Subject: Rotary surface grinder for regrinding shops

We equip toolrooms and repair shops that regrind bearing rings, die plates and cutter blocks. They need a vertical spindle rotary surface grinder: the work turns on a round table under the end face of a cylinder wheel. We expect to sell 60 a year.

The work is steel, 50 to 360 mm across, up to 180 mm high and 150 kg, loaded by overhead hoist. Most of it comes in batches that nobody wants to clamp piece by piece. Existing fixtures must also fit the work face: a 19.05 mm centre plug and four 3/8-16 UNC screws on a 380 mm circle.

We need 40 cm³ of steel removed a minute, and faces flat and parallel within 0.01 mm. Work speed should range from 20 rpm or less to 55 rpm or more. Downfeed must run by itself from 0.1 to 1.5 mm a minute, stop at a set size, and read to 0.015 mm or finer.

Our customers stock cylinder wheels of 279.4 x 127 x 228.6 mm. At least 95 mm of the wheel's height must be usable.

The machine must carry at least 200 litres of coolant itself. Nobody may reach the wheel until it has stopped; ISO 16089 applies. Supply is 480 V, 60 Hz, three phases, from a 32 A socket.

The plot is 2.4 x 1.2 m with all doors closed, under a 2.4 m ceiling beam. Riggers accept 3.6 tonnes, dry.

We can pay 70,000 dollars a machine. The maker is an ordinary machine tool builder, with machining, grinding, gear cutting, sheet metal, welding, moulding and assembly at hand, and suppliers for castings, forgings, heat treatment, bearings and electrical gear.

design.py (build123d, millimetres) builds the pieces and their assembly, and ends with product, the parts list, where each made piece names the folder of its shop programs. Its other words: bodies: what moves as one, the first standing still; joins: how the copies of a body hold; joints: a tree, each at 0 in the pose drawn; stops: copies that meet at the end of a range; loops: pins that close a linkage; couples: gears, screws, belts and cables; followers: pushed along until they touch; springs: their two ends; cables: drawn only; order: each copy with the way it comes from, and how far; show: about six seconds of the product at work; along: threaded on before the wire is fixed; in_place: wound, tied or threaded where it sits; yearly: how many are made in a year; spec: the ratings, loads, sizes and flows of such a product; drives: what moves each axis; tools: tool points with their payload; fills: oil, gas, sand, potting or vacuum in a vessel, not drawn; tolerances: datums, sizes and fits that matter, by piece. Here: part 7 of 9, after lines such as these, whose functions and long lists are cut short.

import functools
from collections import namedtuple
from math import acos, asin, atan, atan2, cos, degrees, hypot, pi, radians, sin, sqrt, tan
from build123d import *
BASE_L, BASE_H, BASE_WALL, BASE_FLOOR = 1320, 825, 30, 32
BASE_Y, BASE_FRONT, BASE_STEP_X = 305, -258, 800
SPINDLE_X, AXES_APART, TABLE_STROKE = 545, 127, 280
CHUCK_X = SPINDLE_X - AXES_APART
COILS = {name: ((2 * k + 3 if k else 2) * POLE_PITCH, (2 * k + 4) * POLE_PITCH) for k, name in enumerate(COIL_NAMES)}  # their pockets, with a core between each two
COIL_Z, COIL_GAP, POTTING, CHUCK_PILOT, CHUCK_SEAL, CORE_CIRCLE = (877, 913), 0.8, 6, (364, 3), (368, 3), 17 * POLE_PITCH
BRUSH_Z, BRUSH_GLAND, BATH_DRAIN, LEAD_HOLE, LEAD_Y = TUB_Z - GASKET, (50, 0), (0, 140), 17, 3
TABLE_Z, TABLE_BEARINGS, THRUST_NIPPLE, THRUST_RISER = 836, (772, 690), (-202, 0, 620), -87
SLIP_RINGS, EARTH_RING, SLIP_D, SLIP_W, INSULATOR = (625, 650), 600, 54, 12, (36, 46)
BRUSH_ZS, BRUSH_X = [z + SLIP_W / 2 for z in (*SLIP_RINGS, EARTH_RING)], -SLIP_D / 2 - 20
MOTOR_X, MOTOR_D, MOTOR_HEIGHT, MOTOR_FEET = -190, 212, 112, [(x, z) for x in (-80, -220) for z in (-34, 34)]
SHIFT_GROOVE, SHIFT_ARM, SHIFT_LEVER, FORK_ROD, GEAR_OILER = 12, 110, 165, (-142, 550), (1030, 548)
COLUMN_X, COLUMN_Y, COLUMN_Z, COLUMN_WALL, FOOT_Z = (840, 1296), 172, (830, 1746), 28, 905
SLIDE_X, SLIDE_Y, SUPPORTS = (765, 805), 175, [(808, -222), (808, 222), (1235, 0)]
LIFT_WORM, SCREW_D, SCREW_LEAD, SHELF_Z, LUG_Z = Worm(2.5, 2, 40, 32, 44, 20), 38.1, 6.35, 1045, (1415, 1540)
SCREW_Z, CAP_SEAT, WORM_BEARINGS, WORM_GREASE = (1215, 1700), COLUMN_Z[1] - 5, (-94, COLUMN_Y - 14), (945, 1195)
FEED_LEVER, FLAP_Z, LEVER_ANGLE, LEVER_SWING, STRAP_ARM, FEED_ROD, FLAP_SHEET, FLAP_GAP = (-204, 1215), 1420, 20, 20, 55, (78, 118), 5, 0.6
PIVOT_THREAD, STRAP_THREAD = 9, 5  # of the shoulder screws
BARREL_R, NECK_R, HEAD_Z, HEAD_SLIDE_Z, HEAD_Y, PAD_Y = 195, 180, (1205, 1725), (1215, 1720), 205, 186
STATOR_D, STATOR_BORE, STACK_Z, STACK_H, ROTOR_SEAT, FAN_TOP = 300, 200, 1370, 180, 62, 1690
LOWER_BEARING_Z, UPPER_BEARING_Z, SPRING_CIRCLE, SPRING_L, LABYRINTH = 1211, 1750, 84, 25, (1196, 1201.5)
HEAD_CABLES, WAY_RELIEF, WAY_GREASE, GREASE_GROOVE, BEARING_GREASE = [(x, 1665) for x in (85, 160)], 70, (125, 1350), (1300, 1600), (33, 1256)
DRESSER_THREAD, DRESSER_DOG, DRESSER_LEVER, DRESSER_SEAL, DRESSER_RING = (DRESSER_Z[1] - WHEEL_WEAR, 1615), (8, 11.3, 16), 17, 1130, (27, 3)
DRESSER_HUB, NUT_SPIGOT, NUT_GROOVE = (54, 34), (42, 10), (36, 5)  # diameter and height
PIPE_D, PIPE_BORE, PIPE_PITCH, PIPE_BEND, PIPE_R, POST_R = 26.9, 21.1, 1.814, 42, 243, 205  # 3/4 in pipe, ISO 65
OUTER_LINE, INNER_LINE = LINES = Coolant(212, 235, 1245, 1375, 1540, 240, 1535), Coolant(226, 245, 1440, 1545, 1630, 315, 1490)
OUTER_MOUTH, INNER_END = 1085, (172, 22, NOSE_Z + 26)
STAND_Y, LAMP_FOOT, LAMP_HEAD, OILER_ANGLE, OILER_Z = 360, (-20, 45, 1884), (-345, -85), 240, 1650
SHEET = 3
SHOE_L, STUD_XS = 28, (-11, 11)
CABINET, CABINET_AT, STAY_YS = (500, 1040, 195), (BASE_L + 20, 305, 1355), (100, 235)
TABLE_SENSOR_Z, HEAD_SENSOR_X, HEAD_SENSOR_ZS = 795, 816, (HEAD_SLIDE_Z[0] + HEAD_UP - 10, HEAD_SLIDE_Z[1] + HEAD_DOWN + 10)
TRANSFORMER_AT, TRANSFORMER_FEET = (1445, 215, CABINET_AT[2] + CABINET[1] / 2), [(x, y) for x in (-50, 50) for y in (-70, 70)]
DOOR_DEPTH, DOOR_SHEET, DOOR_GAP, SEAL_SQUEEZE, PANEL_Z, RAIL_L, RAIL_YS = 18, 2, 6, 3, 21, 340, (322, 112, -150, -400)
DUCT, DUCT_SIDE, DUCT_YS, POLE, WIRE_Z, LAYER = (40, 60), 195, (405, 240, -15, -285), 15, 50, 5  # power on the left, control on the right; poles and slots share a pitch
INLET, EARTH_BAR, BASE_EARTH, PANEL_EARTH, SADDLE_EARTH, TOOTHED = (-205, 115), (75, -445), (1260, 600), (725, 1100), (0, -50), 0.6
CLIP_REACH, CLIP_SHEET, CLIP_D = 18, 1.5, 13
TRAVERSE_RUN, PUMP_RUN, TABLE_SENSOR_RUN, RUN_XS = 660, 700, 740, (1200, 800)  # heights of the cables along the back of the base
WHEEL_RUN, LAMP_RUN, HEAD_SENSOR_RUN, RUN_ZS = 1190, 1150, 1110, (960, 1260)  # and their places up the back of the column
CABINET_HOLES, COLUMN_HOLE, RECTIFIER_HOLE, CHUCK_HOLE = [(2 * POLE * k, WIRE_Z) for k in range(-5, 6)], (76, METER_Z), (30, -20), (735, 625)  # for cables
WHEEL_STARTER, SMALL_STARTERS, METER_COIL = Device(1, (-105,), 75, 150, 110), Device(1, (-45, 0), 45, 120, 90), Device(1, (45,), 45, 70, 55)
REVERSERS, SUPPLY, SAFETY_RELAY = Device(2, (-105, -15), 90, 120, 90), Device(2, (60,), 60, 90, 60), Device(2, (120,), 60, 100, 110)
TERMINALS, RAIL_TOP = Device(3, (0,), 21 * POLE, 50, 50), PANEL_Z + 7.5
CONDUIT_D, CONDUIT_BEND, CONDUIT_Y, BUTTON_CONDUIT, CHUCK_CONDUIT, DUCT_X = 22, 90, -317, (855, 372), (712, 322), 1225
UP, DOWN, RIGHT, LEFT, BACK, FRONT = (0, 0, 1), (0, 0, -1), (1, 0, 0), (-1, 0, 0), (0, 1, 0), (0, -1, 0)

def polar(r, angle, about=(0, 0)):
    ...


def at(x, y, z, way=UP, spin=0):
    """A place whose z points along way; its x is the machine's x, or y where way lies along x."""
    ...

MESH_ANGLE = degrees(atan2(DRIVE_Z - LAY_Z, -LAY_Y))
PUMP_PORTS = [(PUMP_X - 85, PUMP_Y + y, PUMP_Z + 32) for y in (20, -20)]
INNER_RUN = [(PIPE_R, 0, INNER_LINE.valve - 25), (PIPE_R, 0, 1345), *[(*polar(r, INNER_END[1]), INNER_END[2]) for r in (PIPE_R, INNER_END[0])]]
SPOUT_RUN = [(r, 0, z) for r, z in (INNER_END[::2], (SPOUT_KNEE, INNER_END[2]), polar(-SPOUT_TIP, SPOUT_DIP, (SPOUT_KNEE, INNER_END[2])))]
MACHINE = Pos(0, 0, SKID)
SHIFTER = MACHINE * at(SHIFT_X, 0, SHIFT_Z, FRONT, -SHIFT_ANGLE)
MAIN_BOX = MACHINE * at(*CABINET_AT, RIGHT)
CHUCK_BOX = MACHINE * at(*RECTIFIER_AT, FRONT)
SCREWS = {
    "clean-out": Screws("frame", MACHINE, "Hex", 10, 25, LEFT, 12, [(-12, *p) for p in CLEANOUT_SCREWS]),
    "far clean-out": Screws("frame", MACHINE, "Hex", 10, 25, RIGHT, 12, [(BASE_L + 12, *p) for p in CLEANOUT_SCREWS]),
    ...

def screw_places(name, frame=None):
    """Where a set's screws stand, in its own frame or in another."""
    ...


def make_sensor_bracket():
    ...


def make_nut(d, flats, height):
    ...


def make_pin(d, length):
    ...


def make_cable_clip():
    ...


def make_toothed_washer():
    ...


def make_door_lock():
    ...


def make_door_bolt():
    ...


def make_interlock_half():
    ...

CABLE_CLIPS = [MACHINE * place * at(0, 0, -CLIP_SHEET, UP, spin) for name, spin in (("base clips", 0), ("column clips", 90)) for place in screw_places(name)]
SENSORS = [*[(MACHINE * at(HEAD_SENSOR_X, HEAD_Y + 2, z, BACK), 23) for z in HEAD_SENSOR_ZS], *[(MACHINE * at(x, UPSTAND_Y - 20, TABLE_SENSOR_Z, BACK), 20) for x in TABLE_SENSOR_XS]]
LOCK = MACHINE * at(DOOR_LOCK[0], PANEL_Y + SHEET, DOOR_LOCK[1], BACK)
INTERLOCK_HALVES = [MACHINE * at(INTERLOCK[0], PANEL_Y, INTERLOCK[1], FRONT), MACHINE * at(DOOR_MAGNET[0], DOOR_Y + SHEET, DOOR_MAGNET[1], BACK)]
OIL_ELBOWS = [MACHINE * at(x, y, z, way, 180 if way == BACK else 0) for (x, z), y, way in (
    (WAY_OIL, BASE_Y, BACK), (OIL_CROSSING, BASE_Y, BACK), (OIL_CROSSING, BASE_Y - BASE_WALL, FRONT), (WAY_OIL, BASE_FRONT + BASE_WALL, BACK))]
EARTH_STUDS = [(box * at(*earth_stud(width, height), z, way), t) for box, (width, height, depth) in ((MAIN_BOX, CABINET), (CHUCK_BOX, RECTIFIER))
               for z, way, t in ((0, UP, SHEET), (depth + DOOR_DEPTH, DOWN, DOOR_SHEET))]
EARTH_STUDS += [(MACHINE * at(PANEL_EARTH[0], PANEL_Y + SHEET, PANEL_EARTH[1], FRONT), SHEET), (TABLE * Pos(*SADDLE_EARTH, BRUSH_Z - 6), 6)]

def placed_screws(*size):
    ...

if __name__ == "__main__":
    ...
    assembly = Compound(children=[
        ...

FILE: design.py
        *[MACHINE * Pos(0, 0, z) * make_sensor_bracket() for z in HEAD_SENSOR_ZS],  # Sensor bracket
        *[place * make_pin(12, 50) for place, _ in SENSORS],  # Limit sensor
        *[place * Pos(0, 0, seat) * make_nut(12, 18, 6) for place, seat in SENSORS],  # Sensor nut
        *[place * make_cable_clip() for place in CABLE_CLIPS],  # Cable clip
        INTERLOCK_HALVES[0] * make_interlock_half(),  # Door interlock-1
        INTERLOCK_HALVES[1] * make_interlock_half(),  # Door magnet-1
        LOCK * make_door_lock(),  # Door lock-1
        LOCK * make_door_bolt(),  # Door bolt-1
        *[place * Pos(x, 0, -SHEET) * make_pin(5, 18) for place in INTERLOCK_HALVES for x in STUD_XS],  # Clinch stud
        *[place * Pos(x, 0, 9) * make_nut(5, 8, 4.7) for place in INTERLOCK_HALVES for x in STUD_XS],  # Nut M5
        *[place * make_pin(5, 18) for place, _ in EARTH_STUDS],  # Earth stud
        *[place * Pos(0, 0, t) * make_toothed_washer() for place, t in EARTH_STUDS],  # Toothed washer
        MACHINE * at(BASE_EARTH[0], BASE_Y, BASE_EARTH[1], BACK) * make_toothed_washer(),  # Toothed washer-7
        *[place * Pos(0, 0, t + TOOTHED) * make_nut(5, 8, 4.7) for place, t in EARTH_STUDS],  # Nut M5
        *[SCREWS[name].frame * place * at(0, 0, -SCREWS[name].grip, DOWN) * make_nut(5, 8, 4.7) for name in ("inlet", "short rail") for place in screw_places(name)],  # Nut M5
        # Screws
        *placed_screws("Button", 5, 10),  # Button screw M5x10
        *placed_screws("Button", 5, 16),  # Button screw M5x16
        *placed_screws("Button", 6, 10),  # Button screw M6x10
        *placed_screws("Button", 6, 12),  # Button screw M6x12
        *placed_screws("Cap", 5, 12),  # Cap screw M5x12
        *placed_screws("Cap", 5, 16),  # Cap screw M5x16
        *placed_screws("Cap", 5, 20),  # Cap screw M5x20
        *placed_screws("Cap", 6, 10),  # Cap screw M6x10
        *placed_screws("Cap", 6, 16),  # Cap screw M6x16

        *placed_screws("Cap", 6, 20),  # Cap screw M6x20
        *placed_screws("Cap", 6, 25),  # Cap screw M6x25
        *placed_screws("Cap", 8, 16),  # Cap screw M8x16
        *placed_screws("Cap", 8, 20),  # Cap screw M8x20
        *placed_screws("Cap", 8, 25),  # Cap screw M8x25
        *placed_screws("Cap", 8, 30),  # Cap screw M8x30
        *placed_screws("Cap", 8, 35),  # Cap screw M8x35
        *placed_screws("Cap", 8, 60),  # Cap screw M8x60
        *placed_screws("Cap", 10, 25),  # Cap screw M10x25
        *placed_screws("Cap", 10, 30),  # Cap screw M10x30
        *placed_screws("Cap", 10, 40),  # Cap screw M10x40
        *placed_screws("Sunk", 5, 20),  # Sunk screw M5x20
        *placed_screws("Hex", 10, 20),  # Hex screw M10x20
        *placed_screws("Hex", 10, 25),  # Hex screw M10x25
        *placed_screws("Hex", 12, 30),  # Hex screw M12x30
        *placed_screws("Hex", 12, 40),  # Hex screw M12x40
    ])


# ---------------------------------------------------------------- product
IRON, ALLOY, STEEL, C45, CRMO = "cast iron", "aluminium A356", "mild steel S235", "steel C45", "alloy steel 42CrMo4"
GALVANISED, SHEET_ALLOY = "galvanised steel DX51D", "aluminium 3003-H14"
BRONZE, SINTERED, LAMINATION, FIBRE = "phosphor bronze", "sintered bronze", "electrical steel M400-50A", "vulcanised fibre"
EARTH, CONTROL, LOW_VOLTS = "#9ab52a rubber", "red rubber", "#2b4a9a rubber"
ABOVE, BELOW = 1, -1
GREEN, GREY, DARK, RED, BRIGHT, BLACK = "#5a7a42 paint", "#625e5c paint", "#2e2d22 paint", "#d6421c paint", "steel", "blackened steel"


def made(folder, material, finish, **more):
    return {"folder": folder, "material": material, "finish": finish, **more}


def bought(name, finish, **more):
    return {"bought": name, "finish": finish, **more}


def lip_seal(size, grams):
    return bought(f"radial shaft seal {size}, NBR", "black rubber", grams=grams, material="rubber NBR")


def thread(male, d, pitch, start, way, length):
    """A thread from a point, or from a height on the z axis."""
    start = Vector(start) if isinstance(start, tuple) else Vector(0, 0, start)
    return {"male": male, "d": d, "pitch": pitch, "from": list(start), "to": list(start + Vector(way) * length)}


def shoulder_screw(length, threaded=PIVOT_THREAD):
    return bought(f"shoulder screw M6, 8 x {length}, with locking patch", BRIGHT, grams=5 + 0.4 * length, threads=[thread(True, 6, 1, 0, DOWN, threaded)])


def copies(piece, first, last):
    return [f"{piece}-{k}" for k in range(first, last + 1)]


def screw_name(group):
    return f"{group.kind} screw M{group.d}x{group.length}"


def screws(name):
    """The copies of one set of screws."""
    piece, earlier = screw_name(SCREWS[name]), list(SCREWS.values())[:list(SCREWS).index(name)]
    before = sum(len(group.points) for group in earlier if screw_name(group) == piece)
    return copies(piece, before + 1, before + len(SCREWS[name].points))


def screws_on(body):
    return [copy for name, group in SCREWS.items() if group.body == body for copy in screws(name)]


def spot(frame, x=0, y=0, z=0):
    return list((frame * Pos(x, y, z)).position)


def way_of(place):
    return list(place.z_axis.direction)


def hinge(name, on, point, axis, **more):
    return {"name": name, "type": "hinge", "on": on, "moves": name, "at": point, "axis": axis, **more}


def slide(name, on, point, axis, travel, **more):
    return {"name": name, "type": "slide", "on": on, "moves": name, "at": point, "axis": axis, "range": travel, **more}


def couple(follows, drive, ratio, *between):
    return {"follows": follows, "drive": drive, "ratio": ratio, "between": between}


def stop(joint, value, *between):
    return {"joint": joint, "at": value, "between": between}


def spring(copy, place, length, start, end):
    return {"copy": copy, "from": [start, spot(place)], "to": [end, spot(place, z=length)]}


def joined(how, host, *guests):
    return [[guest, host, how] for guest in guests]


def put(way, travel, *names, **more):
    return {"put": names, "from": way, "travel": travel, **more}


def thread_in(*names):
    """A step for each set of screws."""
    return [put(way_of(SCREWS[name].frame * at(0, 0, 0, SCREWS[name].way)), SCREWS[name].length + 2, *screws(name)) for name in names]


def route(name, *moves):
    return {"put": [name], "path": moves}


def reach_in(name, *moves):
    """Screws that are brought to their holes from the side: along the given moves, or else from outside their pattern."""
    group = SCREWS[name]
    middle = sum(map(Vector, group.points), Vector()) / len(group.points)
    return [route(copy, list(Vector(group.way) * (group.length + 1)), *(moves or [list((Vector(point) - middle).normalized() * 60)]))
            for copy, point in zip(screws(name), group.points)]


def group(name, first, *steps):
    return {"group": name, "steps": [{"put": [first]}, *steps]}


def bearing(number, k=1):
    return [f"Housing washer {number}-{k}", f"Shaft washer {number}-{k}"] if len(number) == 5 else [f"Outer ring {number}-{k}", f"Inner ring {number}-{k}"]


def wipers(end, kind=""):
    return [f"{way} wiper{kind}-{end}" for way in ("Flat", "Vee")]


def cable(d, *points, finish="black rubber"):
    """Each point is a body, a place on the machine and the way the cable runs there."""
    return {"d": d, "finish": finish, "through": [[body, spot(MACHINE, *place), way] for body, place, way in points]}


def hose(line, crest, lean, finish):
    """An arch from a standpipe to its pipe on the head."""
    start, end = Vector(line.stand_x, STAND_Y), Vector(polar(PIPE_R, line.angle, (SPINDLE_X, 0)))
    way = (end - start).normalized()
    arch = [(body, tuple(start + (end - start) * share + Vector(-lean, 0, crest - drop)), list((way + Vector(0, 0, slope)).normalized()))
            for body, share, drop, slope in (("frame", 0.13, 85, 1.3), ("head", 0.48, 0, 0), ("head", 0.87, 95, -1.4))]
    return cable(34, ("frame", (start.X, start.Y, line.stand_top), UP), *arch, ("head", (end.X, end.Y, line.top), DOWN), finish=finish)


def from_cabinet(k, d, *points, shift=0):
    """A cable from a terminal through the k-th hole in the cabinet's floor."""
    y, x = CABINET_HOLES[k]
    return cable(d, *[("frame", (CABINET_AT[0] + x + shift, CABINET_AT[1] + y, CABINET_AT[2] + z), DOWN) for z in (RAIL_YS[3] - TERMINALS.height / 2, -CABINET[1] / 2 - 30)], *points)


def along_base(z, end):
    """Round the base's corner, and through the clips on its back."""
    return [("frame", (BASE_L - 10, BASE_Y + 18, z), (-1, -0.3, 0)), *[("frame", (x, BASE_Y + CLIP_D / 2, z), LEFT) for x in (RUN_XS[0] + 20, end)]]


def up_column(x, y):
    """Over the base's deck at y, and through the clips on the column's back."""
    return [("frame", (BASE_L + 28, y, BASE_H - 38), (-1, 0, 0.9)), ("frame", (BASE_L - 15, y + 10, BASE_H + 20), (-1, 0.1, 0.4)),
            *[("frame", (x, COLUMN_Y + CLIP_D / 2, z), UP) for z in (RUN_ZS[0] - 15, RUN_ZS[1] + 15)]]


def wire(d, *points, frame=MACHINE, body="frame", finish="black rubber"):
    """A lead through points on one body."""
    spots = [Vector(spot(frame, *point)) for point in points]
    ways = [(after - before).normalized() for before, after in zip([spots[0], *spots], [*spots[1:], spots[-1]])]
    return {"d": d, "finish": finish, "through": [[body, list(place), list(way)] for place, way in zip(spots, ways)]}


def laid(d, *corners, finish="black rubber"):
    """A lead in the cabinet that runs straight between rounded corners."""
    spots, through = [Vector(spot(MAIN_BOX, *corner)) for corner in dict.fromkeys(corners)], []
    for a, b in zip(spots, spots[1:]):
        way, bend = (b - a).normalized(), min(3 * d, (b - a).length / 3)
        through += [["frame", list(place), list(way)] for place in (a + way * bend * (a != spots[0]), b - way * bend * (b != spots[-1]))]
    return {"d": d, "finish": finish, "through": through}


def oil_line(start, *points, to):
    """A copper tube that starts downward, and rises into an elbow."""
    return cable(4, *[("frame", place, way) for place, way in ((start, DOWN), *points, (elbow_mouth(to), UP))], finish="copper")


def into_head(k, y):
    """A cable's way through a gland of the head."""
    x, z = HEAD_CABLES[k]
    return [("head", (SPINDLE_X + x, reach, z), FRONT) for reach in (PAD_Y + 30, y)]


def on_stud(k):
    """Where an earth lead ends, under the nut of a stud."""
    place, sheet = EARTH_STUDS[k]
    return spot(place, -5, 0, sheet + 2.5)


def door_bond(k, door):
    """An earth lead with slack, from a cabinet's stud to its door's."""
    back, _ = EARTH_STUDS[k]
    aside = back.x_axis.direction
    return {"d": 4, "finish": EARTH, "through": [["frame", on_stud(k), list(-aside)], ["frame", spot(back, -32, 0, 100), way_of(back)], [door, on_stud(k + 1), list(aside)]]}


def elbow_mouth(k):
    return spot(MACHINE.inverse() * OIL_ELBOWS[k], 0, -18, 8)


def to_coil(which, y, way=1):
    """The end of a lead: along the chuck plate's channel, and up through the potting."""
    x = CHUCK_X + sum(COILS[which]) / 2
    return [("chuck", (x - 8 * way, y, COIL_Z[0] - 4.5), (way, 0, 0)), ("chuck", (x, y, COIL_Z[0]), UP), ("chuck", (x, y, COIL_Z[0] + POTTING), UP)]


def coil_lead(ring, which, y):
    """From a slip ring through the table's spindle to a coil."""
    z, side = ring + LEAD_HOLE, y / 2
    points = (((SLIP_D / 2 - 2, 0, ring + SLIP_W), UP), ((INSULATOR[1] / 2 - 2, 0, z), LEFT), ((8, 0, z), LEFT),
              ((0, side, z + 9), UP), ((0, side, COIL_Z[0] - 14), UP), ((11, y, COIL_Z[0] - 4.5), RIGHT))
    return cable(2, *[("chuck", (CHUCK_X + p[0], *p[1:]), way) for p, way in points], *to_coil(which, y), finish="red rubber")


def to_brush(side, z):
    """The end of a lead: round the holder, to the cap of a brush."""
    return [(BRUSH_X - x, side * y, z) for x, y in ((8, 35), (18, 15), (16, 4))]


def in_chuck_box(x, y, z):
    return spot(MACHINE.inverse() * CHUCK_BOX, x, y, z)


def in_conduit(run):
    path = FilletPolyline(*run, radius=CONDUIT_BEND).wire()
    return [tuple(path @ (k / 24)) for k in range(25)]


def terminal(device, k, side, pole=0, z=WIRE_Z):
    """A terminal of the k-th device of a kind, and the place in the next duct where its wire turns."""
    x = device.xs[k] + pole * POLE
    return [(x, RAIL_YS[device.rail] + side * device.height / 2, z), (x, DUCT_YS[device.rail + (side == BELOW)], z + pole * LAYER)]


def strip(hole, level=0):
    """The same for the terminal over a hole in the cabinet's floor."""
    x, z = CABINET_HOLES[hole][0], WIRE_Z + level * LAYER
    return [(x, RAIL_YS[3] + TERMINALS.height / 2, z), (x, DUCT_YS[3], z)]


def panel_wire(source, load, duct=DUCT_SIDE, d=2.5, finish=CONTROL):
    """A wire between two terminals; it changes rows in the side duct at x = duct."""
    (_, y0, z0), (_, y1, z1) = source[-1], load[-1]
    return laid(d, *source, *[(duct, y0, z0), (duct, y1, z1)] * (abs(y1 - y0) > DUCT[0]), *load[::-1], finish=finish)


def phase(pole, source, load):
    return panel_wire(source, load, pole * LAYER - DUCT_SIDE, 4, "black rubber")


def transformer_lead(x, z):
    """From the transformer through the cabinet's roof into the top duct."""
    across, out, roof = TRANSFORMER_AT[1] - CABINET_AT[1], TRANSFORMER_AT[0] - CABINET_AT[0] + 3 * z, CABINET[1] / 2
    return [(across + 3 * x, roof + 20, out), (across + 3 * x, roof - 25, out), *[(across + POLE * x, y, WIRE_Z + 8 * z) for y in (DUCT_YS[0] + 45, DUCT_YS[0])]]


def inlet_lead(pole):
    """From a pin of the supply plug into the foot of the left duct."""
    x, y = INLET[0] + pole * POLE, 28 - CABINET[1] / 2
    return [(x, y, INLET[1]), (x, y + 40, INLET[1]), (pole * LAYER - DUCT_SIDE, DUCT_YS[3] - 60, WIRE_Z + 15)]


def earth_lead(way, *corners):
    """From a way of the earth bar."""
    x, y = EARTH_BAR[0] + way * POLE, EARTH_BAR[1]
    return laid(4, (x, y, PANEL_Z + 5), (x, corners[0][1], PANEL_Z + 5), *corners, finish=EARTH)


def into_column(source, level, *points):
    """A lead from the left duct through the back of the cabinet, and into the column."""
    y, z = COLUMN_HOLE
    across, high, out = y - CABINET_AT[1], z - CABINET_AT[2], WIRE_Z + 2 * level
    slot = POLE * round(high / POLE)
    lead = laid(5, *source, (-DUCT_SIDE, source[-1][1], out), (-DUCT_SIDE, slot, out), (across, slot, out), (across, high + level, 20), (across, high + level, -40))
    lead["through"] += wire(5, *[(x, y, z + level) for x in (1250, 1200, 1150, 1100)], *points)["through"]
    return lead


def reduction(worm):
    return worm.teeth / worm.starts


MESH_WAY, SHIFT_WAY = (0, *polar(1, MESH_ANGLE)), list(SHIFTER.x_axis.direction)
HEAD_THREADS = [*[thread(False, 16, 2, (*polar(POST_R, line.angle), line.post), (*polar(-1, line.angle), 0), 24) for line in LINES],
                *[thread(False, 8, 1.25, (x, HEAD_Y, z), FRONT, 24) for x, _, z in SCREWS["gib"].points]]
CHUCK_COILS = [f"{name.title()} coil-1" for name in COILS]
RAIL_DEVICES = [["Isolator-1", *copies("Fuse holder", 1, 3), "Control breaker-1"], ["Wheel starter-1", *copies("Small starter", 1, 2), "Current transformer-1", "Braking relay-1"],
                [*copies("Reversing starter", 1, 2), "Power supply-1", "Safety relay-1"], ["Terminal strip-1"]]
# The holes in the cabinet's floor, each under the terminal of its cable
TO_BASE, TO_RECTIFIER, TO_HEAD_SENSORS, TO_LAMP, TO_WHEEL, TO_RAPID, TO_TABLE_SENSORS, TO_PUMP, TO_TRAVERSE, TO_TABLE, TO_BUTTONS = range(len(CABINET_HOLES))
SMALL_MOTORS = [(SMALL_STARTERS, 0, TO_TABLE), (SMALL_STARTERS, 1, TO_PUMP), (REVERSERS, 0, TO_RAPID), (REVERSERS, 1, TO_TRAVERSE)]

product = {
    "name": "Vertical spindle rotary surface grinder",
    "yearly": 60,
    "pieces": {
        "Skid": made("skid", "oak", "#6b5733 paint"),
        "Base": made("base", IRON, GREEN, threads=[thread(False, PIPE_D, PIPE_PITCH, (DUCT_X, -BASE_Y, BUTTON_CONDUIT[1]), BACK, 22)]),
        "Cleanout gasket": made("cleanout_gasket", "rubber NBR", "black rubber"),
        "Cleanout cover": made("cleanout_cover", STEEL, GREEN),
        "Return tray": made("return_tray", STEEL, GREY),
        "Drain plug": bought("drain plug 3/4 in", "brass", grams=90, threads=[thread(True, PIPE_D, PIPE_PITCH, 0, DOWN, 16)]),
        "Front way cover": made("front_way_cover", IRON, GREEN),
        "Sight glass": bought("sight glass 3/4 in", "zinc steel", grams=50, threads=[thread(True, PIPE_D, PIPE_PITCH, 0, DOWN, 10)]),
        "Way oiler": bought("straight oil cup M10", "zinc steel", grams=80, threads=[thread(True, 10, 1.5, 0, DOWN, 10)]),
        "Rear way cover": made("rear_way_cover", IRON, GREY),
        "Lubricator": bought("one-shot way lubricator 1 l, two metered outlets", GREY, grams=2200),
        "Oil elbow": bought("compression elbow M10 x 1 for 4 mm tube", "brass", grams=22, threads=[thread(True, 10, 1, 0, DOWN, 8)]),
        "Taper plug M10": bought("taper plug DIN 906, M10 x 1", BLACK, grams=4, threads=[thread(True, 10, 1, 0, DOWN, 8)]),
        "Taper plug M16": bought("taper plug DIN 906, M16 x 1.5", BLACK, grams=13, threads=[thread(True, 16, 1.5, 0, DOWN, 10)]),
        "Spline wiper": made("spline_wiper", "acetal (POM)", "white plastic"),
        "Wiper housing": made("wiper_housing", STEEL, "zinc steel"),
        "Wiper seal": lip_seal("40 x 52 x 7", 14),
        **{f"{name} gasket": made(f"{name.lower()}_gasket", FIBRE, "#7d4a35 plastic") for name in ("Brush", "Pinion", "Cover", "Barrel", "End", "Flange", "Lid", "Input")},
        "Front panel": made("front_panel", STEEL, GREEN),
        "Rear guard": made("rear_guard", STEEL, DARK),
        "Door": made("door", STEEL, GREEN),
        "Door shoe": made("door_shoe", IRON, GREEN),
        "Door handle": bought("bow handle 130 mm, tapped M6", GREEN, grams=220, threads=[thread(False, 6, 1, (0, y, 0), UP, 11) for y in (-65, 65)]),
        "End guard": made("end_guard", ALLOY, GREEN),
        "Guard wing": made("guard_wing", STEEL, GREEN),
        "Saddle": made("saddle", IRON, GREY),
        "Rack": made("rack", C45, BRIGHT),
        "Flat wiper": made("flat_wiper", "felt", "grey felt"),
        "Flat wiper plate": made("flat_wiper_plate", STEEL, "zinc steel"),
        "Vee wiper": made("vee_wiper", "felt", "grey felt"),
        "Vee wiper plate": made("vee_wiper_plate", STEEL, "zinc steel"),
        "Filler cup": bought("elbow oil cup 3/4 in", "zinc steel", grams=200, threads=[thread(True, PIPE_D, PIPE_PITCH, 0, DOWN, 14)]),
        "Housing washer 51130": bought("thrust ball bearing 51130, 150 x 190 x 31", BRIGHT, grams=840),
        "Shaft washer 51130": bought("thrust ball bearing 51130, 150 x 190 x 31", BRIGHT, grams=840),
        "Outer ring 6012": bought("sealed ball bearing 6012-2RS, 60 x 95 x 18", BRIGHT, grams=210),
        "Inner ring 6012": bought("sealed ball bearing 6012-2RS, 60 x 95 x 18", BRIGHT, grams=210),
        "Table": made("table", IRON, GREY),
        "Ring gear": made("ring_gear", CRMO, BRIGHT),
        "Table spindle": made("table_spindle", C45, BRIGHT, threads=[thread(True, 60, 2, TABLE_BEARINGS[1] - 15, UP, 12)]),
        "Locknut KM12": bought("locknut KM12, M60 x 2", BRIGHT, grams=170, threads=[thread(False, 60, 2, 0, UP, 11)]),
        "Tab washer MB12": bought("tab washer MB12", BRIGHT, grams=15),
        "Ring insulator": made("ring_insulator", "phenolic laminate", "brown plastic"),
        "Slip ring": made("slip_ring", BRONZE, "bronze"),
        "Earth ring": made("earth_ring", BRONZE, "bronze"),
        "Chuck body": made("chuck_body", STEEL, BRIGHT),
        "Pole filler": made("pole_filler", "cast epoxy", "#a58a4a plastic"),
        "Centre disc": made("centre_disc", STEEL, BRIGHT),
        **{f"{name.title()} coil": made(f"{name}_coil", "copper winding", "copper") for name in COILS},
        "Coil potting": made("coil_potting", "cast epoxy", "black plastic"),
        "Chuck O-ring": bought("ORING 368x3", "black rubber", material="rubber NBR"),
        "Chuck plate": made("chuck_plate", STEEL, BRIGHT),
        "Brush cover": made("brush_cover", STEEL, GREY),
        "Brush holder": made("brush_holder", "phenolic laminate", "brown plastic"),
        "Brush": bought("sprung carbon brush cartridge 8 x 8, 110 V 2 A", "black plastic", grams=20),
        "Drive shaft": made("drive_shaft", CRMO, BRIGHT),
        "Spline shaft": made("spline_shaft", CRMO, BRIGHT),
        "Pin 8x30": bought("spring pin ISO 8752, 8 x 30", BLACK, grams=7, material="spring steel"),
        "Bevel pinion": made("bevel_pinion", CRMO, BRIGHT),
        "Key 8x28": bought("parallel key DIN 6885, 8 x 7 x 28", BRIGHT, grams=12),
        "Outer ring 6206": bought("BEARING 6206", BRIGHT),
        "Inner ring 6206": bought("BEARING 6206", BRIGHT),
        "Pinion spacer": made("pinion_spacer", STEEL, BRIGHT),
        "Pinion cap": made("pinion_cap", STEEL, GREY),
        "Shaft seal": lip_seal("30 x 47 x 7", 15),
        "Circlip 25": bought("circlip DIN 471, 25 x 1.2", BLACK, grams=2, material="spring steel", flexible=True),
        "Circlip 30": bought("circlip DIN 471, 30 x 1.5", BLACK, grams=3.3, material="spring steel", flexible=True),
        "Dowel": bought("ISO2338 8x20", BRIGHT),
        "Traverse seal": lip_seal("30 x 40 x 7", 9),
        "Worm seal": lip_seal("20 x 35 x 7", 9),
        "Set screw": bought("ISO4026 M6x5", BLACK),
        "Worm housing": made("worm_housing", IRON, GREEN),
        "Worm cover": made("worm_cover", STEEL, RED),
        "Bush 30": bought("bronze bush 30 x 36 x 20", "bronze", grams=50, material=SINTERED),
        "Traverse shaft": made("traverse_shaft", C45, BRIGHT),
        "Rack pinion": made("rack_pinion", C45, BRIGHT),
        "Key 8x22": bought("parallel key DIN 6885, 8 x 7 x 22", BRIGHT, grams=9),
        "Traverse wheel": made("traverse_wheel", BRONZE, "bronze"),
        "Traverse worm": made("traverse_worm", CRMO, BRIGHT),
        "Outer ring 6204": bought("BEARING 6204", BRIGHT),
        "Inner ring 6204": bought("BEARING 6204", BRIGHT),
        "Key 6x22": bought("parallel key DIN 6885, 6 x 6 x 22", BRIGHT, grams=6),
        "Coupling": made("coupling", C45, BRIGHT),
        "Worm cap": made("worm_cap", STEEL, GREEN),
        "Tube socket": made("tube_socket", STEEL, GREEN),
        "Shaft tube": made("shaft_tube", STEEL, "#5d563f paint"),
        "Motor plate": made("motor_plate", STEEL, GREEN),
        "Traverse motor": bought("brake motor 480 V 0.55 kW 860 rpm, pad mounted", "#87927f paint", grams=46000, threads=[thread(False, 10, 1.5, (MOTOR_HEIGHT, z, x), LEFT, 17) for x, z in MOTOR_FEET]),
        "Traverse motor shaft": bought("brake motor 480 V 0.55 kW 860 rpm, pad mounted", BRIGHT, grams=580),
        "Brace": made("brace", STEEL, DARK),
        "Brace pad": made("brace_pad", STEEL, DARK),
        "Brace foot": made("brace_foot", STEEL, DARK),
        "Gear case": made("gear_case", IRON, GREEN),
        "Case end": made("case_end", IRON, GREY),
        "Case lid": made("case_lid", STEEL, GREY),
        "Sleeve spacer": made("sleeve_spacer", STEEL, BRIGHT),
        "Sleeve seal": lip_seal("40 x 50 x 4", 6),
        "Wheel spacer": made("wheel_spacer", STEEL, BRIGHT),
        "Input cap": made("input_cap", STEEL, BLACK),
        "Access plug": bought("screw plug M48 x 2", GREEN, grams=260, threads=[thread(True, 48, 2, 0, DOWN, 14)]),
        "Output sleeve": made("output_sleeve", CRMO, BRIGHT),
        "Sleeve key": bought("parallel key DIN 6885-3, 12 x 6 x 170", BRIGHT, grams=95),
        "First gear": made("first_gear", CRMO, BRIGHT),
        "Second gear": made("second_gear", CRMO, BRIGHT),
        "Third gear": made("third_gear", CRMO, BRIGHT),
        "Fourth gear": made("fourth_gear", CRMO, BRIGHT),
        "Outer ring 6008": bought("BEARING 6008", BRIGHT),
        "Inner ring 6008": bought("BEARING 6008", BRIGHT),
        "Layshaft": made("layshaft", CRMO, BRIGHT),
        "Key 6x160": bought("parallel key DIN 6885, 6 x 6 x 160", BRIGHT, grams=44),
        "Layshaft spacer": made("layshaft_spacer", STEEL, BRIGHT),
        "Input wheel": made("input_wheel", BRONZE, "bronze"),
        "Cluster gear": made("cluster_gear", CRMO, BRIGHT),
        "Cluster key": bought("parallel key DIN 6885-3, 10 x 6 x 90", BRIGHT, grams=41),
        "Second pinion": made("second_pinion", CRMO, BRIGHT),
        "Double pinion": made("double_pinion", CRMO, BRIGHT),
        "Circlip 35": bought("circlip DIN 471, 35 x 1.5", BLACK, grams=4, material="spring steel", flexible=True),
        "Input worm": made("input_worm", CRMO, BRIGHT),
        "Outer ring 6004": bought("BEARING 6004", BRIGHT),
        "Inner ring 6004": bought("BEARING 6004", BRIGHT),
        "Jaw hub": bought("jaw coupling hub size 19, keyed bore 19 mm", BRIGHT, grams=220),
        "Spider": bought("jaw coupling spider size 19, 98 Shore A, 17 N m", "red plastic", grams=10),
        "Table motor": bought("motor IEC 80 B5, 480 V 0.75 kW 1700 rpm", GREEN, grams=17500),
        "Table motor shaft": bought("motor IEC 80 B5, 480 V 0.75 kW 1700 rpm", BRIGHT, grams=580),
        "Feed crank": made("feed_crank", C45, BRIGHT),
        "Crank wheel": made("crank_wheel", BRONZE, "bronze"),
        "Pin 5x26": bought("spring pin ISO 8752, 5 x 26", BLACK, grams=2.5, material="spring steel"),
        "Bush 16": bought("bronze bush 16 x 20 x 20", "bronze", grams=18, material=SINTERED),
        "Shift shaft": made("shift_shaft", C45, BRIGHT),
        "Shift arm": made("shift_arm", STEEL, BRIGHT),
        "Pin 10x30": bought("ISO2338 10x30", BRIGHT),
        "Shift fork": made("shift_fork", BRONZE, "bronze"),
        "Fork rod": made("fork_rod", C45, BRIGHT),
        "Speed lever": made("speed_lever", STEEL, BRIGHT),
        "Lever rod": made("lever_rod", C45, BRIGHT, threads=[thread(True, 12, 1.75, SHIFT_LEVER, DOWN, 21)]),
        "Ball plunger": bought("spring plunger M10 with ball, 40 N", BRIGHT, grams=10, threads=[thread(True, 10, 1.5, 0, UP, 22)]),
        "Plunger ball": bought("spring plunger M10 with ball, 40 N", BRIGHT, grams=0.9),
        "Oiler": bought("elbow oil cup M16", "#6d6048 paint", grams=150, threads=[thread(True, 16, 2, 0, DOWN, 14)]),
        "Grease cup": bought("screw-down grease cup on an elbow, M16", "#6d6048 paint", grams=150, threads=[thread(True, 16, 2, 0, DOWN, 14)]),
        "Lever knob": bought("ball knob DIN 319, 40 mm, M12", "black plastic", grams=40, threads=[thread(False, 12, 1.75, 0, DOWN, 18)]),
        "Column": made("column", IRON, GREEN, threads=[thread(False, 42, 2, (*p, COLUMN_Z[0]), UP, FOOT_Z - COLUMN_Z[0]) for p in SUPPORTS]),
        "Window cover": made("window_cover", STEEL, GREEN),
        "Grease pipe": made("grease_pipe", "copper", "copper"),
        "Support sleeve": made("support_sleeve", C45, BLACK, threads=[thread(True, 42, 2, 0, UP, 150)]),
        "Sleeve locknut": bought("hexagon nut M42 x 2", BLACK, grams=650, threads=[thread(False, 42, 2, 0, UP, 34)]),
        "Support stud": bought("stud M24 x 255, 8.8", BLACK, grams=880, threads=[thread(True, 24, 3, 0, UP, 38), thread(True, 24, 3, 255, DOWN, 50)]),
        "Spherical washer": bought("spherical washer and seat DIN 6319, 25 x 44 x 15", BLACK, grams=115),
        "Nut M24": bought("ISO4032 M24", BLACK),
        "Lift screw": made("lift_screw", CRMO, BRIGHT, threads=[thread(True, SCREW_D, SCREW_LEAD, SCREW_Z[0], UP, SCREW_Z[1] - SCREW_Z[0]), thread(True, 25, 1.5, SHELF_Z - 45, UP, 10)]),
        "Lift wheel": made("lift_wheel", BRONZE, "bronze"),
        "Housing washer 51205": bought("thrust ball bearing 51205, 25 x 47 x 15", BRIGHT, grams=50),
        "Shaft washer 51205": bought("thrust ball bearing 51205, 25 x 47 x 15", BRIGHT, grams=50),
        "Bush 25": bought("bronze bush 25 x 32 x 30", "bronze", grams=75, material=SINTERED),
        "Locknut KM5": bought("locknut KM5 with locking screw, M25 x 1.5", BRIGHT, grams=25, threads=[thread(False, 25, 1.5, 0, UP, 7)]),
        "Screw cap": made("screw_cap", STEEL, GREEN),
        "Feed worm": made("feed_worm", CRMO, BRIGHT),
        "Rapid motor": bought("torque motor IEC 80 B5, 480 V 0.55 kW 1140 rpm", GREEN, grams=17500),
        "Rapid motor shaft": bought("torque motor IEC 80 B5, 480 V 0.55 kW 1140 rpm", BRIGHT, grams=580),
        "Feed bearing cap": made("feed_bearing_cap", STEEL, BRIGHT),
        "Ratchet wheel": made("ratchet_wheel", CRMO, BRIGHT),
        "Pawl arm": made("pawl_arm", IRON, BRIGHT),
        "Link pin": made("link_pin", CRMO, BRIGHT),
        "Pawl lifter": made("pawl_lifter", C45, BLACK),
        "Shoulder screw 8x20": shoulder_screw(20),
        "Bush 8": bought("bronze bush 8 x 12 x 20", "bronze", grams=9, material=SINTERED),
        "Core plug": bought("cup plug DIN 443, 20 mm", "zinc steel", grams=5),
        "Feed pawl": made("feed_pawl", CRMO, BRIGHT),
        "Pawl peg": made("pawl_peg", C45, BRIGHT),
        "Spring post": made("spring_post", C45, BRIGHT),
        "Pawl spring": made("pawl_spring", "spring steel", BLACK),
        "Shoulder screw 8x16": shoulder_screw(16),
        "Rate shield": made("rate_shield", BRONZE, "bronze"),
        "Pin 8x16": bought("ISO2338 8x16", BRIGHT),
        "Rate rod": made("rate_rod", C45, BRIGHT),
        "Feed link": made("feed_link", STEEL, BRIGHT),
        "Bush 10": bought("bronze bush 10 x 14 x 16", "bronze", grams=9, material=SINTERED),
        "Clip": bought("DIN6799 8", BLACK),
        "Link tube": made("link_tube", STEEL, GREEN),
        "Feed box": made("feed_box", IRON, GREEN),
        "Handwheel quill": made("handwheel_quill", SINTERED, "bronze"),
        "Drag pad": made("drag_pad", "phenolic laminate", "brown plastic"),
        "Drag spring": made("drag_spring", "spring steel", BLACK),
        "Drag screw": bought("ISO4026 M12x10", BLACK),
        "Dial pinion": made("dial_pinion", C45, BRIGHT),
        "Dial idler": made("dial_idler", BRONZE, "bronze"),
        "Idler stud": made("idler_stud", C45, BRIGHT),
        "Dial gear": made("dial_gear", C45, BRIGHT),
        "Dial shaft": made("dial_shaft", C45, BRIGHT, threads=[thread(True, 12, 1.75, 60, DOWN, 14)]),
        "Dial sleeve": made("dial_sleeve", C45, BRIGHT),
        "Dial": made("dial", STEEL, BRIGHT),
        "Dial knob": made("dial_knob", STEEL, BLACK, threads=[thread(False, 12, 1.75, 0, UP, 18)]),
        "Handwheel": made("handwheel", IRON, BRIGHT),
        "Clutch sleeve": made("clutch_sleeve", C45, BRIGHT),
        "Pin 6x10": bought("ISO2338 6x10", BRIGHT),
        "Clutch spring": made("clutch_spring", "spring steel", BLACK),
        "Rate knob": made("rate_knob", STEEL, BLACK),
        "Rate shaft": made("rate_shaft", C45, BRIGHT),
        "Rate pinion": made("rate_pinion", C45, BRIGHT),
        "O-ring": bought("ORING 12x2.4", "black rubber", material="rubber NBR"),
        "Pin 4x20": bought("spring pin ISO 8752, 4 x 20", BLACK, grams=1.2, material="spring steel"),
        "Feed lever": made("feed_lever", STEEL, BRIGHT),
        "Feed rod": made("feed_rod", CRMO, BRIGHT, threads=[thread(True, 8, 1.25, FEED_ROD[1], DOWN, 16)]),
        "Lever shaft": made("lever_shaft", C45, BRIGHT),
        "Pin 5x28": bought("spring pin ISO 8752, 5 x 28", BLACK, grams=2.7, material="spring steel"),
        "Pin 6x32": bought("spring pin ISO 8752, 6 x 32", BLACK, grams=4.5, material="spring steel"),
        "Feed knob": bought("steel ball knob DIN 319, 32 mm, M8", "chrome", grams=100, threads=[thread(False, 8, 1.25, 0, DOWN, 14)]),
        "Shoulder screw 8x10": shoulder_screw(10),
        "Interlock strap": made("interlock_strap", STEEL, BRIGHT),
        "Shoulder screw 8x3": shoulder_screw(3, STRAP_THREAD),
        "Button flap": made("button_flap", SHEET_ALLOY, DARK),
        "Shoulder screw 8x6": shoulder_screw(6),
        "Ammeter": bought("panel ammeter 0 to 30 A for a 30/1 A transformer, 112 mm", "black plastic", grams=450),
        "Ammeter face": bought("panel ammeter 0 to 30 A for a 30/1 A transformer, 112 mm", "white plastic", grams=20),
        "Head": made("head", IRON, GREEN, threads=HEAD_THREADS),
        "Front keeper": made("front_keeper", IRON, GREEN),
        "Rear keeper": made("rear_keeper", IRON, GREEN),
        "Gib": made("gib", IRON, BRIGHT),
        "Head wiper": made("head_wiper", "felt", "grey felt"),
        "Way apron": made("way_apron", STEEL, GREEN),
        "Ball oiler": bought("press-in ball oiler 8 mm", "brass", grams=3),
        "Grease nipple": bought("grease nipple DIN 71412, M8 x 1", "zinc steel", grams=4, threads=[thread(True, 8, 1, 0, DOWN, 5.5)]),
        "Nut M8": bought("ISO4032 M8", BLACK),
        "Lift nut": made("lift_nut", BRONZE, "bronze", threads=[thread(False, SCREW_D, SCREW_LEAD, -15, UP, 80)]),
        "Cowl": made("cowl", ALLOY, GREEN),
        "Lamp": bought("work lamp 110 V 60 W on a jointed arm", "#4b4650 paint", grams=1200, threads=[thread(True, 12, 1.75, 0, DOWN, 18), thread(False, 26, 3.63, (*LAMP_HEAD, -85), UP, 24)]),
        "Bulb": bought("reflector bulb E26, 110 V 60 W", "white plastic", grams=160, threads=[thread(True, 26, 3.63, 0, UP, 22)]),
        "Stator": made("stator", LAMINATION, BRIGHT),
        "Stator winding": made("stator_winding", "copper winding", "copper"),
        "Fan baffle": made("fan_baffle", STEEL, GREY),
        "Lower cap": made("lower_cap", STEEL, GREY),
        "Top cap": made("top_cap", IRON, GREY),
        "Bearing cover": made("bearing_cover", STEEL, GREY),
        "Preload spring": made("preload_spring", "spring steel", BLACK),
        "Preload ring": made("preload_ring", STEEL, BRIGHT),
        "Spindle": made("spindle", CRMO, BRIGHT, threads=[thread(True, d, 2, z, DOWN, 14) for d, z in ((70, LOWER_BEARING_Z + 49), (60, FAN_TOP + 13), (55, UPPER_BEARING_Z + 35))]),
        "Slinger": made("slinger", STEEL, "zinc steel"),
        "Outer ring 7314": bought("angular contact ball bearing 7314, 70 x 150 x 35", BRIGHT, grams=1230),
        "Inner ring 7314": bought("angular contact ball bearing 7314, 70 x 150 x 35", BRIGHT, grams=1230),
        "Outer ring 7211": bought("angular contact ball bearing 7211, 55 x 100 x 21", BRIGHT, grams=290),
        "Inner ring 7211": bought("angular contact ball bearing 7211, 55 x 100 x 21", BRIGHT, grams=290),
        "Locknut KM14": bought("locknut KM14 with locking screw, M70 x 2", BRIGHT, grams=240, threads=[thread(False, 70, 2, 0, UP, 12)]),
        "Fan locknut": bought("locknut KM12 with locking screw, M60 x 2", BRIGHT, grams=170, threads=[thread(False, 60, 2, 0, UP, 11)]),
        "Locknut KM11": bought("locknut KM11 with locking screw, M55 x 2", BRIGHT, grams=160, threads=[thread(False, 55, 2, 0, UP, 11)]),
        "Rotor": made("rotor", LAMINATION, BRIGHT),
        "Rotor bar": made("rotor_bar", "copper", "copper"),
        "Cage ring": made("cage_ring", "copper", "copper"),
        "Key 18x220": bought("parallel key DIN 6885, 18 x 11 x 220", BRIGHT, grams=331),
        "Fan": made("fan", ALLOY, "aluminium"),
        "Faceplate": made("faceplate", C45, BRIGHT),
        "Wheel ring": made("wheel_ring", STEEL, BLACK),
        "Wheel": bought("cylinder grinding wheel 11 x 5 x 9 in, wire banded", "#b9793c plastic", grams=5600),
        "Wheel guard": made("wheel_guard", STEEL, DARK),
        "Guard lug": made("guard_lug", STEEL, DARK),
        "Guard hanger": made("guard_hanger", STEEL, DARK),
        "Dresser shaft": made("dresser_shaft", C45, BRIGHT, threads=[thread(True, 30, 1.5, DRESSER_THREAD[0], UP, DRESSER_THREAD[1] - DRESSER_THREAD[0])]),
        "Dresser O-ring": bought("ORING 27x3", "black rubber", material="rubber NBR"),
        "Dresser arm": made("dresser_arm", STEEL, BLACK),
        "Star cutter": bought("hardened star dresser cutter 35 x 10", BRIGHT, grams=45),
        "Dresser hub": made("dresser_hub", STEEL, BLACK, threads=[thread(False, 12, 1.75, (-27, 0, DRESSER_LEVER), RIGHT, 10), thread(False, 5, 0.8, (27, 0, DRESSER_HUB[1] - NUT_GROOVE[1]), LEFT, 6)]),
        "Keeper screw": bought("ISO4026 M5x8", BLACK),
        "Dresser lever": made("dresser_lever", C45, BRIGHT, threads=[thread(True, 12, 1.75, DRESSER_DOG[2], UP, 8.5)]),
        "Dresser nut": made("dresser_nut", STEEL, BRIGHT, threads=[thread(False, 30, 1.5, 50, DOWN, 50 + NUT_SPIGOT[1])]),
        "Pump": bought("immersion coolant pump with motor 480 V 0.19 kW 1725 rpm, 61 l/min", GREY, grams=20000, threads=[thread(False, PIPE_D, PIPE_PITCH, (-100, y, 32), RIGHT, 15) for y in (-20, 20)]),
        "Pump rotor": bought("immersion coolant pump with motor 480 V 0.19 kW 1725 rpm, 61 l/min", BRIGHT, grams=1000),
        "Outer standpipe": made("outer_standpipe", STEEL, GREY, threads=[thread(True, PIPE_D, PIPE_PITCH, PUMP_PORTS[0], LEFT, 16)]),
        "Inner standpipe": made("inner_standpipe", STEEL, GREY, threads=[thread(True, PIPE_D, PIPE_PITCH, PUMP_PORTS[1], LEFT, 16)]),
        "Pipe saddle": made("pipe_saddle", STEEL, GREY),
        "Pipe strap": made("pipe_strap", STEEL, GREY),
        "Pipe post": made("pipe_post", STEEL, GREEN, threads=[thread(True, 16, 2, -4, DOWN, 18)]),
        "Clamp screw": bought("ISO4017 M10x20", BRIGHT),
        "Outer nozzle": made("outer_nozzle", STEEL, GREY, threads=[thread(True, PIPE_D, PIPE_PITCH, (PIPE_R, 0, OUTER_LINE.valve - 25), DOWN, 16)]),
        "Inner nozzle": made("inner_nozzle", STEEL, GREY, threads=[thread(True, PIPE_D, PIPE_PITCH, (PIPE_R, 0, INNER_LINE.valve - 25), DOWN, 16),
                                                                   thread(True, PIPE_D, PIPE_PITCH, INNER_RUN[-1], (*polar(1, INNER_END[1]), 0), 16)]),
        "Spout": bought("bent coolant nozzle 3/4 in, 16 mm bore", "#e8a51c paint", grams=95, threads=[thread(False, PIPE_D, PIPE_PITCH, SPOUT_RUN[0], RIGHT, 14)]),
        "Valve": bought("ball valve 3/4 in, 16 bar", "brass", grams=330, threads=[thread(False, PIPE_D, PIPE_PITCH, z, UP, 15) for z in (-40, 25)]),
        "Valve lever": bought("ball valve 3/4 in, 16 bar", "#7a2a1e paint", grams=120),
        "Outer nipple": made("outer_nipple", STEEL, GREY, threads=[thread(True, PIPE_D, PIPE_PITCH, 0, UP, 16)]),
        "Inner nipple": made("inner_nipple", STEEL, GREY, threads=[thread(True, PIPE_D, PIPE_PITCH, 0, UP, 16)]),

        "Hose tail": bought("hose tail 3/4 in for 25 mm hose, with worm-drive clip", "zinc steel", grams=130, material="brass C360", threads=[thread(False, PIPE_D, PIPE_PITCH, 0, DOWN, 14)]),
        "Cabinet stay": made("cabinet_stay", STEEL, GREEN),
        "Cabinet": made("cabinet", STEEL, GREEN),
        "Cabinet door": made("cabinet_door", STEEL, GREEN),
        "Hinge pin": bought("weld-on hinge 14 x 70", GREEN, grams=55, material=STEEL),
        "Hinge socket": bought("weld-on hinge 14 x 70", GREEN, grams=45, material=STEEL),
        "Rectifier cabinet": made("rectifier_cabinet", STEEL, GREEN),
        "Rectifier door": made("rectifier_door", STEEL, GREEN),
        "Cabinet seal": bought("self-adhesive foam edge seal, EPDM, 3.1 m", "black rubber", grams=90, material="foam"),
        "Rectifier seal": bought("self-adhesive foam edge seal, EPDM, 1.5 m", "black rubber", grams=45, material="foam"),
        "Grommet": bought("push-in grommet for a 16 mm hole", "black rubber", grams=1, material="rubber EPDM"),
        "Conduit grommet": bought("push-in end grommet for 22 mm conduit", "black rubber", grams=1, material="rubber EPDM"),
        "Earth stud": bought("STUD M5x18", "zinc steel"),
        "Button box": made("button_box", ALLOY, GREEN),
        "Button plate": made("button_plate", STEEL, GREEN),
        "Switch box": made("switch_box", ALLOY, GREEN),
        "Switch plate": made("switch_plate", STEEL, "zinc steel"),
        "Traverse switch": bought("lever switch in a case, in-off-out, sprung to off, 110 V 6 A", GREEN, grams=450),
        "Button conduit": made("button_conduit", STEEL, DARK),
        "Chuck conduit": made("chuck_conduit", STEEL, DARK),
        "Conduit body": bought("conduit body LB 3/4 in", DARK, grams=420, threads=[thread(True, PIPE_D, PIPE_PITCH, (0, 12, 0), BACK, 18)]),
        "Conduit clip": bought("one-hole conduit clip 22 mm", "zinc steel", grams=20),
        "Start button": bought("push button 22 mm, 110 V 6 A, make", "black plastic", grams=60, threads=[thread(True, 22, 1, 0, DOWN, 16)]),
        "Emergency stop": bought("mushroom stop button 22 mm, 110 V 6 A, break", "#8a2418 plastic", grams=80, threads=[thread(True, 22, 1, 0, DOWN, 16)]),
        "Stop button": bought("push button 22 mm, 110 V 6 A, break", "#8a2418 plastic", grams=60, threads=[thread(True, 22, 1, 0, DOWN, 16)]),
        "Selector": bought("selector switch 22 mm, 110 V DC 2 A, three positions", "black plastic", grams=70, threads=[thread(True, 22, 1, 0, DOWN, 16)]),
        "Button nut": bought("ring nut M22 x 1", "zinc steel", grams=4, threads=[thread(False, 22, 1, 0, UP, 5)]),
        "Isolator handle": bought("lockable door handle of the isolator, 22 mm", "red plastic", grams=60, threads=[thread(True, 22, 1, 0, DOWN, 16)]),
        "Control transformer": bought("enclosed control transformer 480/110 V 500 VA", "#1d1b1a paint", grams=9000, threads=[thread(False, 6, 1, (x, y, 0), UP, 14) for x, y in TRANSFORMER_FEET]),
        "Weld boss": bought("weld boss M6, 20 x 15", BRIGHT, grams=33, material=STEEL, threads=[thread(False, 6, 1, 0, UP, 15)]),
        "Mounting plate": made("mounting_plate", GALVANISED, "zinc steel"),
        "Long rail": bought("top-hat rail 35 x 7.5 x 340", "zinc steel", grams=110),
        "Isolator": bought("isolator 480 V 40 A, three poles, with door shaft", "grey plastic", grams=390),
        "Isolator pole": bought("isolator 480 V 40 A, three poles, with door shaft", "copper", grams=11, material="copper"),
        "Fuse holder": bought("fuse holder, three poles, with fuses 480 V", "grey plastic", grams=200),
        "Wheel starter": bought("starter 480 V 25 A with overload relay, coil 110 V", "grey plastic", grams=1200),
        "Small starter": bought("starter 480 V 9 A with overload relay, coil 110 V", "grey plastic", grams=480),
        "Reversing starter": bought("reversing starter 480 V 9 A with overload relay, coils 110 V", "grey plastic", grams=900),
        "Terminal strip": bought("strip of 21 three-level terminals with earth feet and end clamps, 600 V", "#c9bd96 plastic", grams=450),
        "Terminal bar": bought("strip of 21 three-level terminals with earth feet and end clamps, 600 V", "copper", grams=6, material="copper"),
        "Control breaker": bought("circuit breaker 110 V 6 A", "white plastic", grams=120),
        "Current transformer": bought("current transformer 30/1 A for top-hat rail", "black plastic", grams=250),
        "Braking relay": bought("DC injection braking relay 480 V 40 A with standstill contact", "grey plastic", grams=800),
        "Power supply": bought("power supply 110 V to 24 V DC, 30 W", "#3c5a8a plastic", grams=200),
        "Safety relay": bought("safety relay 24 V DC for stop button and guard, contacts 110 V 6 A", "#e0b820 plastic", grams=300),
        "Cross duct": bought("self-adhesive slotted wiring duct 40 x 60 x 349, with lid", "#8d9398 plastic", grams=170, material="PVC"),
        "Side duct": bought("self-adhesive slotted wiring duct 40 x 60 x 730, with lid", "#8d9398 plastic", grams=350, material="PVC"),
        "Earth bar": bought("earth bar, seven ways", "brass", grams=125, material="brass C360"),
        "Supply plug": bought("panel-mounted mains inlet plug IEC 60309, three poles and earth, 480 V 32 A", "red plastic", grams=190),
        "Cable clip": bought("one-hole cable clip 13 mm", "zinc steel", grams=8),
        "Toothed washer": bought("toothed lock washer DIN 6798, M5", "zinc steel", grams=0.2),
        "Sensor nut": bought("ISO4035 M12x1", "zinc steel"),
        "Latch keeper": made("latch_keeper", STEEL, GREEN),
        "Short rail": bought("top-hat rail 35 x 7.5 x 230", "zinc steel", grams=75),
        "Chuck rectifier": bought("chuck rectifier 110 V DC 250 W with discharge resistor", "grey plastic", grams=4200),
        "Current relay": bought("current relay 0.2 to 2 A DC, contact 110 V 6 A", "grey plastic", grams=160),
        "End clamp": bought("screw end clamp for top-hat rail 35", "grey plastic", grams=10),
        "Latch": bought("quarter-turn latch 22 mm, slotted", BLACK, grams=60, threads=[thread(True, 22, 1, -2, UP, 7)]),
        "Latch cam": bought("quarter-turn latch 22 mm, slotted", BLACK, grams=50),
        "Gland": bought("cable gland M20 x 1.5, with an insert for one or two cables", "black plastic", grams=12, threads=[thread(True, 20, 1.5, 0, DOWN, 8)]),
        "Gland nut": bought("lock nut M20 x 1.5", "zinc steel", grams=4, threads=[thread(False, 20, 1.5, 0, UP, 4)]),
        "Sensor bracket": made("sensor_bracket", STEEL, GREEN),
        "Limit sensor": bought("inductive sensor M12 x 1, range 4 mm, two-wire, make or break as wired, 110 V 0.2 A", "zinc steel", grams=30, threads=[thread(True, 12, 1, 0, UP, 45)]),
        "Door interlock": bought("magnetic safety switch 24 V DC 0.4 A", "black plastic", grams=30),
        "Door magnet": bought("coded magnet of the safety switch", "black plastic", grams=25),
        "Door lock": bought("bistable solenoid bolt for guards, with monitoring contact, 24 V DC 8 W, IP67", "black plastic", grams=280,
                            threads=[thread(False, 5, 0.8, (x, 0, 0), UP, 9) for x in (-22, 22)]),
        "Door bolt": bought("bistable solenoid bolt for guards, with monitoring contact, 24 V DC 8 W, IP67", BRIGHT, grams=25),
        "Clinch stud": bought("STUD M5x18", "zinc steel"),
        "Nut M5": bought("ISO4032 M5", "zinc steel"),
        **{screw_name(g): bought(f"{dict(Cap='ISO4762', Hex='ISO4017', Button='ISO7380', Sunk='ISO10642')[g.kind]} M{g.d}x{g.length}", BLACK) for g in SCREWS.values()},
    },
    "bodies": {
        "frame": ["Base-1"],
        "door": ["Door-1", "Door shoe-1", "Door shoe-2", "Door handle-1", "Door magnet-1", *copies("Clinch stud", 3, 4), *copies("Nut M5", 3, 4), *screws_on("door")],
        "door bolt": ["Door bolt-1"],
        "table": ["End guard-1", "Guard wing-1", "Saddle-1", "Rack-1", "Filler cup-1", "Housing washer 51130-1", "Outer ring 6012-1", "Outer ring 6012-2",
                  "Brush cover-1", "Brush holder-1", *copies("Brush", 1, 3), "Grease nipple-6", "Outer ring 6206-1", "Outer ring 6206-2", "Pinion cap-1", "Shaft seal-1",
                  "Pinion gasket-1", "Brush gasket-1", "Gland-14", "Earth stud-6", "Toothed washer-6", "Nut M5-10", "Taper plug M16-1",
                  *wipers(1), *wipers(2), *wipers(1, " plate"), *wipers(2, " plate"), *screws_on("table")],
        "chuck": ["Shaft washer 51130-1", "Inner ring 6012-1", "Inner ring 6012-2", "Table-1", "Ring gear-1", "Table spindle-1", "Locknut KM12-1",
                  "Ring insulator-1", "Slip ring-1", "Slip ring-2", "Earth ring-1", "Chuck body-1", "Pole filler-1", *CHUCK_COILS, "Chuck plate-1",
                  "Tab washer MB12-1", "Coil potting-1", "Chuck O-ring-1", "Centre disc-1", *screws_on("chuck")],
        "drive shaft": ["Drive shaft-1", "Spline shaft-1", "Pin 8x30-1", "Bevel pinion-1", "Key 8x28-1", "Inner ring 6206-1", "Inner ring 6206-2",
                        "Pinion spacer-1", "Circlip 25-1", "Circlip 30-1"],
        "spline wiper": ["Spline wiper-1"],
        "rack pinion": ["Traverse shaft-1", "Rack pinion-1", "Key 8x22-1", "Traverse wheel-1", "Key 8x28-2", "Circlip 25-2", "Circlip 30-2"],
        "traverse worm": ["Traverse worm-1", "Inner ring 6204-1", "Inner ring 6204-2", "Key 6x22-1", "Coupling-1", "Set screw-1", "Traverse motor shaft-1"],
        "sleeve": ["Output sleeve-1", "Sleeve key-1", "Sleeve spacer-1", "First gear-1", "Second gear-1", "Third gear-1", "Fourth gear-1", "Inner ring 6008-1", "Inner ring 6008-2"],
        "layshaft": ["Layshaft-1", "Key 6x160-1", "Layshaft spacer-1", "Wheel spacer-1", "Input wheel-1", "Key 6x22-2", "Inner ring 6204-3", "Inner ring 6204-4"],
        "cluster": ["Cluster gear-1", "Cluster key-1", "Second pinion-1", "Double pinion-1", "Circlip 35-1"],
        "input worm": ["Input worm-1", "Inner ring 6004-1", "Inner ring 6004-2", "Key 6x22-3", "Jaw hub-1", "Jaw hub-2", "Spider-1", "Table motor shaft-1"],
        "feed crank": ["Feed crank-1", "Crank wheel-1", "Pin 5x26-1", "Clip-1"],
        "speed lever": ["Shift shaft-1", "Shift arm-1", "Pin 10x30-1", "Speed lever-1", "Pin 5x26-2", "Pin 5x26-3", "Ball plunger-1", "Lever rod-1", "Lever knob-1"],
        "fork": ["Shift fork-1"],
        "detent": ["Plunger ball-1"],
        "lift screw": ["Lift screw-1", "Lift wheel-1", "Key 8x28-3", "Shaft washer 51205-1", "Locknut KM5-1"],
        "feed worm": ["Feed worm-1", "Inner ring 6204-5", "Inner ring 6204-6", *copies("Key 6x22", 4, 6), "Coupling-2", "Set screw-2", "Rapid motor shaft-1",
                      "Ratchet wheel-1", "Dial pinion-1", "Clutch sleeve-1", "Pin 6x10-1", "Pin 6x10-2", "Pin 5x28-2"],
        "drag": ["Drag pad-1"],
        "handwheel": ["Handwheel-1"],
        "pawl arm": ["Pawl arm-1", "Link pin-1", "Shoulder screw 8x16-1", "Clip-2", "Spring post-1", "Pawl spring-1"],
        "lifter": ["Pawl lifter-1", "Bush 8-1"],
        "pawl": ["Feed pawl-1", "Pawl peg-1"],
        "shield": ["Rate shield-1", "Pin 8x16-1"],
        "rate rod": ["Rate rod-1"],
        "feed link": ["Feed link-1", "Bush 10-1", "Bush 10-2"],
        "idler": ["Dial idler-1"],
        "dial": ["Dial gear-1", "Dial shaft-1", "Pin 5x26-4", "Dial sleeve-1", "Dial-1", "Dial knob-1"],
        "rate knob": ["Rate knob-1", "Rate shaft-1", "Rate pinion-1", "O-ring-1", "Pin 4x20-1"],
        "feed lever": ["Feed lever-1", "Feed rod-1", "Feed knob-1", "Lever shaft-1", "Pin 5x28-1", "Pin 6x32-1", "Shoulder screw 8x3-1"],
        "lever detent": ["Plunger ball-2"],
        "rate detent": ["Plunger ball-3"],
        "strap": ["Interlock strap-1"],
        "flap": ["Shoulder screw 8x3-2", "Button flap-1"],
